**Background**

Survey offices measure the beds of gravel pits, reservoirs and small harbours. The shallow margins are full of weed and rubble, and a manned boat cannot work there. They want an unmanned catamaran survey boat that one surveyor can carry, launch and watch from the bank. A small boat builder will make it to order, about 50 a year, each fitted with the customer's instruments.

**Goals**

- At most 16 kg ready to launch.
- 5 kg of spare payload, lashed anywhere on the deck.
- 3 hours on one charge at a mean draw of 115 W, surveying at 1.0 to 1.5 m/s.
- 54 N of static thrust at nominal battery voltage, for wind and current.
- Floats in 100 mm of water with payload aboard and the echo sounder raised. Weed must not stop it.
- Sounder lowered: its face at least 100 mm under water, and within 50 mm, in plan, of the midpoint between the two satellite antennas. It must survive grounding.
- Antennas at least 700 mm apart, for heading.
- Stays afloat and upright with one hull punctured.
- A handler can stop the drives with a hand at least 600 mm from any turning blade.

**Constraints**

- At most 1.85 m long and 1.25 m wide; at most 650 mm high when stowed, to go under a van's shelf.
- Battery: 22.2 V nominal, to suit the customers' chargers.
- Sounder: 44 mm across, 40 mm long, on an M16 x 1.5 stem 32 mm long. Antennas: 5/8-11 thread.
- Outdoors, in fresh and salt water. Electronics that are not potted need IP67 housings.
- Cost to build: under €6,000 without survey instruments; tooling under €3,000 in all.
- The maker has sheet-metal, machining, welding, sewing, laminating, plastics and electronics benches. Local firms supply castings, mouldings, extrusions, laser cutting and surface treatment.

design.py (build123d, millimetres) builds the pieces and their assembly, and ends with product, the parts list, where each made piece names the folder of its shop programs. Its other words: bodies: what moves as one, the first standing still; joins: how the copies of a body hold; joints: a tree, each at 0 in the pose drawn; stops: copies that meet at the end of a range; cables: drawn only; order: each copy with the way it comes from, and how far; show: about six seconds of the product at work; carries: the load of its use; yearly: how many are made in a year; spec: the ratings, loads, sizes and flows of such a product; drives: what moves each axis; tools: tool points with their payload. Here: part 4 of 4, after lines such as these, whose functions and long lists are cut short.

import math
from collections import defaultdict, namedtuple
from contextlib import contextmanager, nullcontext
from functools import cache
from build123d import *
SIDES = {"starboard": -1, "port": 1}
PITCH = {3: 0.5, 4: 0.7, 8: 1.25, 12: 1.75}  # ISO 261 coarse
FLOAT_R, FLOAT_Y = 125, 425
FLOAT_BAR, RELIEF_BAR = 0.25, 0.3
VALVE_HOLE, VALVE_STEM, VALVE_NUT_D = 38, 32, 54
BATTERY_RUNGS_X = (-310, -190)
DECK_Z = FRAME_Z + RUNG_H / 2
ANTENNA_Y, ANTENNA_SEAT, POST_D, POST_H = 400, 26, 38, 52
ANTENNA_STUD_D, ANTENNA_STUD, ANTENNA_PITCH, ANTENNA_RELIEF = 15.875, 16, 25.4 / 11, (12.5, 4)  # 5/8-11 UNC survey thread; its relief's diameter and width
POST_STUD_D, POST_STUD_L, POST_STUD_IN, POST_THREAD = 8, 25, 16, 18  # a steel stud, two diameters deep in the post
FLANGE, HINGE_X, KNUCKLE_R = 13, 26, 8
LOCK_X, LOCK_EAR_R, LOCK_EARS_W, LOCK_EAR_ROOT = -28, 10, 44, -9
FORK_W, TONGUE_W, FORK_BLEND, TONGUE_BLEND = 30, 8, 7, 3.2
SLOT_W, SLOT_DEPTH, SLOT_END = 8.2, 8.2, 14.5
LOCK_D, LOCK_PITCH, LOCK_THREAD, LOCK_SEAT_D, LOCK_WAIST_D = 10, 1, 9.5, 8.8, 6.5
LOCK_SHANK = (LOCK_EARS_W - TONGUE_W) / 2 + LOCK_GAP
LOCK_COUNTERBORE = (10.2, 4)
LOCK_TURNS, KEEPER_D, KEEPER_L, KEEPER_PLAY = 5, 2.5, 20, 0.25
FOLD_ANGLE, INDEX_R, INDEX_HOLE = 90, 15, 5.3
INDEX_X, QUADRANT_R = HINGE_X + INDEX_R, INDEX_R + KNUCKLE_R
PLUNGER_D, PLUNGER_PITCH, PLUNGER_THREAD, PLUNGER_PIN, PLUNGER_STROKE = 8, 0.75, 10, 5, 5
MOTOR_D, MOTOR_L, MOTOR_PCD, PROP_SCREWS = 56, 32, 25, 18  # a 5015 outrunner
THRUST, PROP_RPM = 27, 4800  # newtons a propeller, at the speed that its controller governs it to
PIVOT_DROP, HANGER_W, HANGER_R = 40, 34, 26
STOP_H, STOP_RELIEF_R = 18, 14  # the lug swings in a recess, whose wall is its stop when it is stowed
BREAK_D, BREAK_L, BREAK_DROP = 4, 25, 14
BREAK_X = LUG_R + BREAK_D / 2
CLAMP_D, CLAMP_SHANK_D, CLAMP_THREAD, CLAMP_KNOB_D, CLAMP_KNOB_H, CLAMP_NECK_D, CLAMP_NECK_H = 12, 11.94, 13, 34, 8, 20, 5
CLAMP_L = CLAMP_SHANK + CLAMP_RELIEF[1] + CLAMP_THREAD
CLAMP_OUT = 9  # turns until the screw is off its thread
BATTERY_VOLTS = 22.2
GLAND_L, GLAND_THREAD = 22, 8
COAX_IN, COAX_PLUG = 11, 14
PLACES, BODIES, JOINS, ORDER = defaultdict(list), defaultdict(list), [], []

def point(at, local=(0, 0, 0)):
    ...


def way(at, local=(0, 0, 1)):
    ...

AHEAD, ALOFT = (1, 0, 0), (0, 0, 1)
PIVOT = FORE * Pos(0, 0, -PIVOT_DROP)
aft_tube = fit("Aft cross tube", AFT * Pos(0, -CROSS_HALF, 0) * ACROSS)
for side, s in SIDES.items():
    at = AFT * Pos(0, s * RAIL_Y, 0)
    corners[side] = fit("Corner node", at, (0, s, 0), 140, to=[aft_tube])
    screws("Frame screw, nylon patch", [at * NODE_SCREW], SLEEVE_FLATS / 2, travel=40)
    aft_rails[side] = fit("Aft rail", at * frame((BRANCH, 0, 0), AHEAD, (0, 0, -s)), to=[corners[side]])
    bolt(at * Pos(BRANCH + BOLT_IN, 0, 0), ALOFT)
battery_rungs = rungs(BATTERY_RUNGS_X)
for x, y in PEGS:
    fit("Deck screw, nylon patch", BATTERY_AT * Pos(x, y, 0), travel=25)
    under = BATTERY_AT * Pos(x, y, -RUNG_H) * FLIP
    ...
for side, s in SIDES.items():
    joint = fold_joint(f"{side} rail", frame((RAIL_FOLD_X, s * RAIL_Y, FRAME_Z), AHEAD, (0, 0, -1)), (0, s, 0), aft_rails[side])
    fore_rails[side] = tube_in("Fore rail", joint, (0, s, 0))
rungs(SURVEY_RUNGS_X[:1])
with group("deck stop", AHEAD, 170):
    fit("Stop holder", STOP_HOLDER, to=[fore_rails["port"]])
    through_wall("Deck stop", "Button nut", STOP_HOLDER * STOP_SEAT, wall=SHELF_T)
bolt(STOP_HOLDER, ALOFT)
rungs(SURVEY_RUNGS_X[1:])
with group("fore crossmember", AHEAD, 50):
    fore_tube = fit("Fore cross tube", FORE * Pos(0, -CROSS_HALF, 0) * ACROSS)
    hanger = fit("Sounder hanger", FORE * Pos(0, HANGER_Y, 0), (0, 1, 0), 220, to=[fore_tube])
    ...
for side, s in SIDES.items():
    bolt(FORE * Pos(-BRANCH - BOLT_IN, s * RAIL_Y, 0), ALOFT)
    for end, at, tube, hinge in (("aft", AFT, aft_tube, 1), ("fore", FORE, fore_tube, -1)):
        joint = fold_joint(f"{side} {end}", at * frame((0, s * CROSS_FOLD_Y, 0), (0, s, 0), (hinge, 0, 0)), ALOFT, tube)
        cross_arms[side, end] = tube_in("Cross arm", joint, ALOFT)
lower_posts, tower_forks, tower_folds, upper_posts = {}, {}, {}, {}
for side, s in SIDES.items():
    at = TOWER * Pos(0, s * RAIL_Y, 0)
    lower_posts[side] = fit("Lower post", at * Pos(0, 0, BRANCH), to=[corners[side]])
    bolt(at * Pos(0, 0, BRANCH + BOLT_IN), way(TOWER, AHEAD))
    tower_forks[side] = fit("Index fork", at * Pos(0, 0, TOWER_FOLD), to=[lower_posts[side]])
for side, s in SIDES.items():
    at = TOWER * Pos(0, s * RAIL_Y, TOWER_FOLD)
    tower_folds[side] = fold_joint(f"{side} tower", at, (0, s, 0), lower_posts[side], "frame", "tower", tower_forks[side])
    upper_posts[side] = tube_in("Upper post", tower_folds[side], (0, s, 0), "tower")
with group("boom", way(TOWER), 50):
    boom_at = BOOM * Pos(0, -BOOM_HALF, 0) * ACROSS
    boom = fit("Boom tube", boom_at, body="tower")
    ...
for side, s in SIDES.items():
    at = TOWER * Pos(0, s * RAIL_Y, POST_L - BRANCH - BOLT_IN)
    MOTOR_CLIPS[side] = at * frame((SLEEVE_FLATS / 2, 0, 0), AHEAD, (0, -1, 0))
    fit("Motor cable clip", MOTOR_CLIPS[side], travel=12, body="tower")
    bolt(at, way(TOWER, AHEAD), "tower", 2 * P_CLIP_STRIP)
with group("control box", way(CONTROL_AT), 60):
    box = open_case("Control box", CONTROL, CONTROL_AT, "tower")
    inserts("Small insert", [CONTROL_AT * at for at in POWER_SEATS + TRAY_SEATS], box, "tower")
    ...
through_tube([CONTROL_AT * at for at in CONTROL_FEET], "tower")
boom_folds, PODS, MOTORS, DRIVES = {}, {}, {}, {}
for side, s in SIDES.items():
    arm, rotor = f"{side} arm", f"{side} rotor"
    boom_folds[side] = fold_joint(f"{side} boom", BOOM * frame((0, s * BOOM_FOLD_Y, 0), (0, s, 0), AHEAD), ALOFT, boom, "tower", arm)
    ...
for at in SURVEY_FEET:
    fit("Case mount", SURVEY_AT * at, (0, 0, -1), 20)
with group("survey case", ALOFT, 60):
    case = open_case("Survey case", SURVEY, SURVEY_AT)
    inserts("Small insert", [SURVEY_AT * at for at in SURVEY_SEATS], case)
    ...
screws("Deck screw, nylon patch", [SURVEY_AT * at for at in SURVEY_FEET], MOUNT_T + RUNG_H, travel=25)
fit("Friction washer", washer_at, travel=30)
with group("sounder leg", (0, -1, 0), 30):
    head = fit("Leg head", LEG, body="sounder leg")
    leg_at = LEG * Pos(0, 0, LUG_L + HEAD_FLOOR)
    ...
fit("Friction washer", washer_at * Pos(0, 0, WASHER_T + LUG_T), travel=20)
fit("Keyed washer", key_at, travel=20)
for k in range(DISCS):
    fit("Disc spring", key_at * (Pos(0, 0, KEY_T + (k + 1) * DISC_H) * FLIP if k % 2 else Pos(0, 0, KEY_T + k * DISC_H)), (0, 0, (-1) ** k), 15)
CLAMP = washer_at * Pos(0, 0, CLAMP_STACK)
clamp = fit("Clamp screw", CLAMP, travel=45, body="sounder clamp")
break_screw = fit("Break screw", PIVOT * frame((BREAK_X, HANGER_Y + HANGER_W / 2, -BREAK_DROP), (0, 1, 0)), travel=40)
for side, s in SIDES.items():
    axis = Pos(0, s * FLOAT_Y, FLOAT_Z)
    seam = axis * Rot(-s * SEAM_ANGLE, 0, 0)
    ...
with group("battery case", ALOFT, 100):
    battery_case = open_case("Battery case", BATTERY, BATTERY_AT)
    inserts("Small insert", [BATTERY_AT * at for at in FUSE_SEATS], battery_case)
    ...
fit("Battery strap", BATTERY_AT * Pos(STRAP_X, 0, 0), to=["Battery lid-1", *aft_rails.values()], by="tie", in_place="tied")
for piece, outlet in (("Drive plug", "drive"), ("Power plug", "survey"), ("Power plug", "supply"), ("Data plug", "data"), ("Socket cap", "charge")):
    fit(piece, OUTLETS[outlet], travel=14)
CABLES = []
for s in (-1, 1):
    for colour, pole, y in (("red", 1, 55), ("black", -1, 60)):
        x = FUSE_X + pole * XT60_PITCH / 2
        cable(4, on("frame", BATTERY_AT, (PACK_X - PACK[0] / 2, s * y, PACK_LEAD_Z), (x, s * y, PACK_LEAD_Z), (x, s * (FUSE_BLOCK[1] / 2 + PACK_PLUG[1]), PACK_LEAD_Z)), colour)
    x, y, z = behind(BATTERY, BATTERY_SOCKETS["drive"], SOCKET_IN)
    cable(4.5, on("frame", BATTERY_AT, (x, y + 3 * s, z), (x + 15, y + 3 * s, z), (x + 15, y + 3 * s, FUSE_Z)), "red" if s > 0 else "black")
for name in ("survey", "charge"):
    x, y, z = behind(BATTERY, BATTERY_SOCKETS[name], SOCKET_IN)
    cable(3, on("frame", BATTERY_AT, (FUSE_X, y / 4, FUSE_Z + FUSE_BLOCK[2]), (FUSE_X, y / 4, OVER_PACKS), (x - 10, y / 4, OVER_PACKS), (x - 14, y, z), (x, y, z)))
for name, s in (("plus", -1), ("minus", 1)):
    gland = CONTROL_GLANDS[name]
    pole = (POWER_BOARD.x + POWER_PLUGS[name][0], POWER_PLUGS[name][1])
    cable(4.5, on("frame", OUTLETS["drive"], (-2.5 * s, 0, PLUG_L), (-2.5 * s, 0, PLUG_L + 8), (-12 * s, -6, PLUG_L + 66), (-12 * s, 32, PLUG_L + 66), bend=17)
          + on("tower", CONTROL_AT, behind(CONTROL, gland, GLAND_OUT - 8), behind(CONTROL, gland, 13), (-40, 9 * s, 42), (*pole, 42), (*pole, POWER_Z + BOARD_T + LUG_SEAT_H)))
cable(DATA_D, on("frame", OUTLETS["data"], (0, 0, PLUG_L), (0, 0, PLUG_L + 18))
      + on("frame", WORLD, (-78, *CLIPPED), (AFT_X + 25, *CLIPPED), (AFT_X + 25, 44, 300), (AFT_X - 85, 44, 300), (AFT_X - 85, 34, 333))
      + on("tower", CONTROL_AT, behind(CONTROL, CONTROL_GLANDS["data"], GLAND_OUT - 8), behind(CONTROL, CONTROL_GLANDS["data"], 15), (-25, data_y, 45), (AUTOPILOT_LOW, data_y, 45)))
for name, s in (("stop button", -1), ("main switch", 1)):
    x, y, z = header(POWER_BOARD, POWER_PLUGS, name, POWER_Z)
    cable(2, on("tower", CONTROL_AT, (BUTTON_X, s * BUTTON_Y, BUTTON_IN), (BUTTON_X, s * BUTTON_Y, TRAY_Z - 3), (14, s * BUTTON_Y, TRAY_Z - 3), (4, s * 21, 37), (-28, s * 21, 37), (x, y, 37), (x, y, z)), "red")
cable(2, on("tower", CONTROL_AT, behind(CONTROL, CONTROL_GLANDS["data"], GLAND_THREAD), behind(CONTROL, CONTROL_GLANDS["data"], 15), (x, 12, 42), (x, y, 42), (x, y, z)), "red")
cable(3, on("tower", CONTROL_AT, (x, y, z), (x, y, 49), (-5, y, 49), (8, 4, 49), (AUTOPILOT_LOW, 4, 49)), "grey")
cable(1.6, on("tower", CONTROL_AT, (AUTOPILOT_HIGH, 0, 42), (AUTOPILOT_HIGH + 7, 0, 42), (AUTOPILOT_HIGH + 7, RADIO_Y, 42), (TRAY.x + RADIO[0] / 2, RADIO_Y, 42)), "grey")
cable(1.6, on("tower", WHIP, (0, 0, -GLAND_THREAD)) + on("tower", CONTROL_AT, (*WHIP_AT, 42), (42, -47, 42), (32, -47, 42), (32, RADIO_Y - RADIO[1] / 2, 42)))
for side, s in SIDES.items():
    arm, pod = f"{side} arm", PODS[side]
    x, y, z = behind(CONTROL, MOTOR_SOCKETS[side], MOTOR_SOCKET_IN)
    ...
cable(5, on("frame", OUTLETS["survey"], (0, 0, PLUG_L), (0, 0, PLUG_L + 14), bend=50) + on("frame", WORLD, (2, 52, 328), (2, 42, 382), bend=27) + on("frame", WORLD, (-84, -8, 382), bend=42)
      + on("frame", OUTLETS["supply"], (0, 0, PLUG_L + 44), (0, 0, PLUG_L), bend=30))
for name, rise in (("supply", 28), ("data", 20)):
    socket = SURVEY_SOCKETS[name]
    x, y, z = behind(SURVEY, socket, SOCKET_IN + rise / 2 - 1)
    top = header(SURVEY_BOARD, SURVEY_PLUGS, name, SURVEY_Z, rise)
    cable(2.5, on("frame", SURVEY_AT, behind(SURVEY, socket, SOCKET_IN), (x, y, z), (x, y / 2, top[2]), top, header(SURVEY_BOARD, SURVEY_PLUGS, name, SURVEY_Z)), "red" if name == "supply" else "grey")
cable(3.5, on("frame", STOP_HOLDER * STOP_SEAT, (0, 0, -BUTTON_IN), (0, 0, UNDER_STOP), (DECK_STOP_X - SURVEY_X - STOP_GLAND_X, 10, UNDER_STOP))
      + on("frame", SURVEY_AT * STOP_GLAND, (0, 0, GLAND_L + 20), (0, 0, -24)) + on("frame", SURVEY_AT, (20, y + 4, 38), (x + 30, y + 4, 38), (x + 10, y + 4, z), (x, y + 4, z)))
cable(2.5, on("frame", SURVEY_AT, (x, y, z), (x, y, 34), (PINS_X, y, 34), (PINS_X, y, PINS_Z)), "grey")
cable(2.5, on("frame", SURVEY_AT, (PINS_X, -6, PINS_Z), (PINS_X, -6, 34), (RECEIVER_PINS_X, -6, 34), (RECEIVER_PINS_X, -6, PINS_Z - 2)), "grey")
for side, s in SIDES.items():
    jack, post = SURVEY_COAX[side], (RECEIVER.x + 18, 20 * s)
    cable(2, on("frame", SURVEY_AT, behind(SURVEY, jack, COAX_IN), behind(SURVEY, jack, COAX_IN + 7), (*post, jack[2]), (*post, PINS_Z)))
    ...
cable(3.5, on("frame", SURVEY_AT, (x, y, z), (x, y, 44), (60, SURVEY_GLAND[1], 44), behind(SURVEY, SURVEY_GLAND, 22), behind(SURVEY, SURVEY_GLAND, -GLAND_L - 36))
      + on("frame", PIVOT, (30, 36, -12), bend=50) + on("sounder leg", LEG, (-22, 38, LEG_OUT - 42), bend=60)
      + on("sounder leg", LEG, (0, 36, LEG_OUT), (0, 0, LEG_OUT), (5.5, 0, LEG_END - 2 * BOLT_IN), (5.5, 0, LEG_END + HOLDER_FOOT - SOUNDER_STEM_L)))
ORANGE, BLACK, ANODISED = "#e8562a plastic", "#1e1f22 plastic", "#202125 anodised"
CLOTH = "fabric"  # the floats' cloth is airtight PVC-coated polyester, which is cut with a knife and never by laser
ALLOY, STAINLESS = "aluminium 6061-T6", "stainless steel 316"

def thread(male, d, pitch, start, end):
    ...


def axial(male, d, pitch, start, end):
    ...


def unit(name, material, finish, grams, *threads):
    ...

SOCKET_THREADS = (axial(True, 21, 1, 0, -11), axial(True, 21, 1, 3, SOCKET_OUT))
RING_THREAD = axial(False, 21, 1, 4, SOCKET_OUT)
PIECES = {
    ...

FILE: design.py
    "Whip antenna": unit("868 MHz whip antenna with a fixed elbow, on an M12 stud with flats, IP67", "TPE", BLACK, 24, axial(True, 12, 1.5, 0, -GLAND_THREAD)),
    "Coax bulkhead": unit("SMA bulkhead jack with plug, IP67", STAINLESS, "stainless steel", 7, axial(True, 6.35, 0.7, 0, -COAX_IN)),
    "Coax nut": unit("SMA nut 1/4-36", STAINLESS, "stainless steel", 0.4, axial(False, 6.35, 0.7, 0, 2)),
    "Main switch": unit("latching push switch 16 mm, 36 V 3 A, IP67", STAINLESS, "stainless steel", 16, axial(True, 16, 1, 0, -14)),
    "Stop button": unit("latching stop button 16 mm, normally closed, 36 V 3 A, IP67", STAINLESS, "stainless steel", 16, axial(True, 16, 1, 0, -14)),
    "Deck stop": unit("emergency stop button 16 mm, mushroom head, turn to release, normally closed, 36 V 3 A, with a potted lead, IP67", "PA6", "#d8202a plastic", 22, axial(True, 16, 1, 0, -14)),
    "Button nut": unit("panel nut M16 x 1", STAINLESS, "stainless steel", 3, axial(False, 16, 1, 0, 3)),
    "Power socket": unit("keyed circular panel socket 21 mm, 2 poles, 30 A, IP68", "PA6", BLACK, 14, *SOCKET_THREADS),
    "Drive socket": unit("keyed circular panel socket 21 mm, 4 poles, 30 A each, IP68", "PA6", BLACK, 18, *SOCKET_THREADS),
    "Data socket": unit("keyed circular panel socket 21 mm, 9 poles, 5 A, IP68", "PA6", BLACK, 12, *SOCKET_THREADS),
    "Socket nut": unit("panel nut M21 x 1", "PA6", BLACK, 2, axial(False, 21, 1, 0, 4)),
    "Power plug": unit("keyed circular cable plug 21 mm, 2 poles, 30 A, IP68", "PA6", "#3f6fd0 plastic", 26, RING_THREAD),
    "Drive plug": unit("keyed circular cable plug 21 mm, 4 poles, 30 A each, potted on two cores, IP68", "PA6", BLACK, 32, RING_THREAD),
    "Data plug": unit("keyed circular cable plug 21 mm, 9 poles, 5 A, IP68", "PA6", "#3f6fd0 plastic", 24, RING_THREAD),
    "Socket cap": unit("screw cap for a 21 mm socket", "PA6", "#3f6fd0 plastic", 7, RING_THREAD),
    "Battery pack": unit("lithium battery pack 22.2 V 12 Ah, 30 A, with protection board, thermistor and XT60 plug", "PVC", "#2f4f8f plastic", 1450),
    "Fuse block": unit("fuse block 32 V with two XT60 sockets, a 50 A and two 5 A fuses and a minus bus", "PA6", BLACK, 65),
    "Battery strap": unit("webbing strap 30 mm with cam buckle", CLOTH, "#17181a plastic", 40),
}
LOCK_EARS = [thread(False, LOCK_D, LOCK_PITCH, (LOCK_X, s * (LOCK_EARS_W / 2 - LOCK_COUNTERBORE[1]), 0), (LOCK_X, s * SLOT_W / 2, 0)) for s in (-1, 1)]
PIECES["Fold fork"]["threads"] = LOCK_EARS
PIECES["Index fork"]["threads"] = [*LOCK_EARS, *(thread(False, PLUNGER_D, PLUNGER_PITCH, (INDEX_X, s * FORK_W / 2, 0), (INDEX_X, s * SLOT_W / 2, 0)) for s in (-1, 1))]
PIECES["Lock screw"]["threads"] = [axial(True, LOCK_D, LOCK_PITCH, LOCK_THREAD - LOCK_SHANK, -LOCK_SHANK)]
PIECES["Sounder hanger"]["threads"] = [thread(False, CLAMP_D, PITCH[CLAMP_D], (0, STOP_H - HANGER_W / 2, -PIVOT_DROP), (0, HANGER_W / 2, -PIVOT_DROP)),
                                       thread(False, BREAK_D, PITCH[BREAK_D], (BREAK_X, HANGER_W / 2, -PIVOT_DROP - BREAK_DROP), (BREAK_X, STOP_H - HANGER_W / 2, -PIVOT_DROP - BREAK_DROP))]
PIECES["Antenna post"]["threads"] = [axial(False, POST_STUD_D, PITCH[POST_STUD_D], 0, POST_THREAD), axial(True, ANTENNA_STUD_D, ANTENNA_PITCH, POST_H + ANTENNA_RELIEF[1], POST_H + ANTENNA_STUD)]
PIECES["Clamp screw"]["threads"] = [axial(True, CLAMP_D, PITCH[CLAMP_D], CLAMP_THREAD - CLAMP_L, -CLAMP_L)]

UNLOCKED = 360 * LOCK_TURNS
JOINTS, STOPS_MET = [], []


def screw_joint(name, on, at, pitch, turns, **more):
    JOINTS.append({"name": name, "type": "screw", "on": on, "moves": name, "at": point(at), "axis": way(at), "pitch": pitch, "range": [0, 360 * turns], **more})


def fold_locks(name, on, fold):
    """The joints of a fold's lock screw and plunger, and where they stand when it is free."""
    lock, plunger = f"{name} lock", f"{name} plunger"
    screw_joint(lock, on, fold.lock_at, LOCK_PITCH, LOCK_TURNS)
    STOPS_MET.append({"joint": lock, "at": UNLOCKED, "between": [fold.lock, fold.keeper]})
    JOINTS.append({"name": plunger, "type": "slide", "on": on, "moves": plunger, "at": point(fold.plunger_at), "axis": way(fold.plunger_at), "range": [0, PLUNGER_STROKE], "holds_by": fold.plunger})
    return {lock: UNLOCKED, plunger: PLUNGER_STROKE}


def fold_hinge(name, on, moves, fold, free):
    JOINTS.append({"name": name, "type": "hinge", "on": on, "moves": moves, "at": point(fold.at, (HINGE_X, 0, 0)), "axis": way(fold.at, (0, 1, 0)), "range": [0, FOLD_ANGLE],
                   "after": free, "holds_by": [fold.plunger[1], fold.tongue]})
    STOPS_MET.extend({"joint": name, "at": angle, "between": [fold.tongue, fold.fork]} for angle in (0, FOLD_ANGLE))


TOWER_FREE, ARMS_FREE = {}, {}
for side in SIDES:
    TOWER_FREE |= fold_locks(f"{side} tower", "frame", tower_folds[side])
fold_hinge("tower tilt", "frame", "tower", tower_folds["starboard"], TOWER_FREE)
for side, s in SIDES.items():
    free = fold_locks(f"{side} boom", "tower", boom_folds[side])
    ARMS_FREE |= free
    fold_hinge(f"{side} boom fold", "tower", f"{side} arm", boom_folds[side], free)
    JOINTS.append({"name": f"{side} propeller", "type": "hinge", "on": f"{side} arm", "moves": f"{side} rotor", "at": point(MOTORS[side]), "axis": [s, 0, 0]})  # forward turns drive it ahead
screw_joint("sounder clamp", "frame", CLAMP, PITCH[CLAMP_D], CLAMP_OUT, comes_out=True)
JOINTS.append({"name": "sounder swing", "type": "hinge", "on": "frame", "moves": "sounder leg", "at": point(PIVOT), "axis": [0, -1, 0], "range": [0, 90],
               "holds_by": [clamp, head], "lifted": True})  # it is lowered afloat, and slips back aft if it strikes the bottom; going astern it breaks its stop and slips forward
STOPS_MET += [{"joint": "sounder swing", "at": angle, "between": [head, stop]} for angle, stop in ((0, hanger), (90, break_screw))]

product = {
    "name": "Inflatable catamaran survey boat with two air propellers",
    "yearly": 50,
    "pieces": PIECES,
    "bodies": dict(BODIES),
    "joins": JOINS,
    "joints": JOINTS,
    "stops": STOPS_MET,
    "drives": [{"joint": f"{side} propeller", "by": DRIVES[side], "rated": 0.65, "peak": 0.77, "speed": PROP_RPM * 6, "brake": False} for side in SIDES],
    "tools": [{"on": battery_rungs[1], "at": [BATTERY_RUNGS_X[1], 0, DECK_Z], "payload_kg": 5}],
    "carries": [{"on": battery_rungs, "newtons": 50}],
    # Rails
    #   Battery, 22.2 V (18 to 25.2), 24 Ah: two packs plug into the fuse block; 50 A to the drives, on 6 mm2 and two contacts a pole; 5 A each to survey case and a 4 A charger.
    #   In the control box the two cores are screwed to 85 A terminals on the power board: plus by M4 to J1 and minus by M5 to J8, so that they cannot be swapped.
    #   The survey case has no switch of its own: it runs while its jumper is plugged in. Only the drive plug fits the 50 A socket.
    #   Motor rails, 22.2 V, 17 A at full thrust and 20 A peak each: 25 A fuses F2 and F3 and relays K1 and K2 on the power board.
    #   Control 5 V, 2 A: converter U1 on the power board, behind the main switch and a 3 A fuse; autopilot and radio draw 0.6 A.
    #   Coil 12 V, 1 A: converter U2 on the power board, behind a 1 A fuse and both stop buttons; the relays draw 0.15 A.
    #   Survey 5 V, 2 A: converter U1 on the survey board, behind a 1 A fuse; computer and receiver draw 0.4 A.
    # Loads and inputs
    #   Each motor, 0.04 N m/A: its speed controller in the pod, set to 4800 rpm and 20 A at most, by three phase leads; sensorless, no brake, no encoder, no fan.
    #   Each speed controller: one cable with two 2.5 mm2 cores from J2 or J3 and the autopilot's throttle pair. Its 5 V output feeds its side lamp.
    #   Stop buttons: the tower's on J4 and the deck's, by two cores of the data cable, on J7; in series they feed coils and precharge, so either cuts both drives. Main switch: J5.
    # The propellers run unguarded. The deck stop faces up, 715 ahead of them; it is pressed before a hand goes to the tower's buttons.
    #   The hand radio also drops both relays.
    #   Autopilot: J6 (5 V, battery voltage, stop state, precharge, and each relay with its rail's voltage); serial leads to the radio, and by the data cable to the survey board's J2.
    #   Arming: both rails must read dead, which finds a welded contact; then 0.2 s of precharge, and a relay closes only if its rail has risen. A stop also zeroes the throttles.
    #   The speed controllers then brake; diodes D7 and D8 lead their current past the open relays into the battery, and block the other way.
    #   Echo sounder: the survey board's J3 (22.2 V and RS-232). Computer: J4. Receiver: the computer's header; a coaxial lead to each antenna.
    "cables": CABLES,  # sheaths are silicone or polyurethane, and a thin lead holds all the cores of its plug
    "order": ORDER,
    "show": [
        {"move": {"sounder swing": 90}, "seconds": 0.8},
        {"move": {"port propeller": 1440, "starboard propeller": 1440}, "seconds": 1.5, "steady": True},
        {"move": {"port propeller": 2160, "starboard propeller": 720}, "seconds": 1, "steady": True},
        {"move": ARMS_FREE, "seconds": 0.4},
        {"move": {"sounder swing": 0, "port boom fold": FOLD_ANGLE, "starboard boom fold": FOLD_ANGLE}, "seconds": 0.8},
        {"move": {**dict.fromkeys(ARMS_FREE, 0), **TOWER_FREE}, "seconds": 0.4},  # the arms are latched, blades along the boom, before the tower goes down
        {"move": {"tower tilt": FOLD_ANGLE}, "seconds": 0.8},
        {"move": dict.fromkeys(TOWER_FREE, 0), "seconds": 0.3},
    ],
    "spec": {"grams": 14000, "size": [1650, 1100, None], "volts": BATTERY_VOLTS, "watts": 115, "run_hours": 3, "use": "boat, outdoor, wet",
             "ip": 67,  # of the three cases; the pods drain, and what they hold is potted
             "flows": [{"of": "air", "bar": FLOAT_BAR, "in": point(at, (0, 0, -VALVE_STEM / 2)), "out": point(at, (0, 0, -FLOAT_R))} for at in PLACES["Air valve"]],
             "loads": [*({"on": f"{side.capitalize()} propeller-1", "newtons": THRUST, "way": list(AHEAD), "at": point(MOTORS[side], (0, 0, MOTOR_L))} for side in SIDES),
                       *({"in": f"{side.capitalize()} {end} outer panel-1", "bar": RELIEF_BAR} for side in SIDES for end in ("aft", "fore"))]},
}
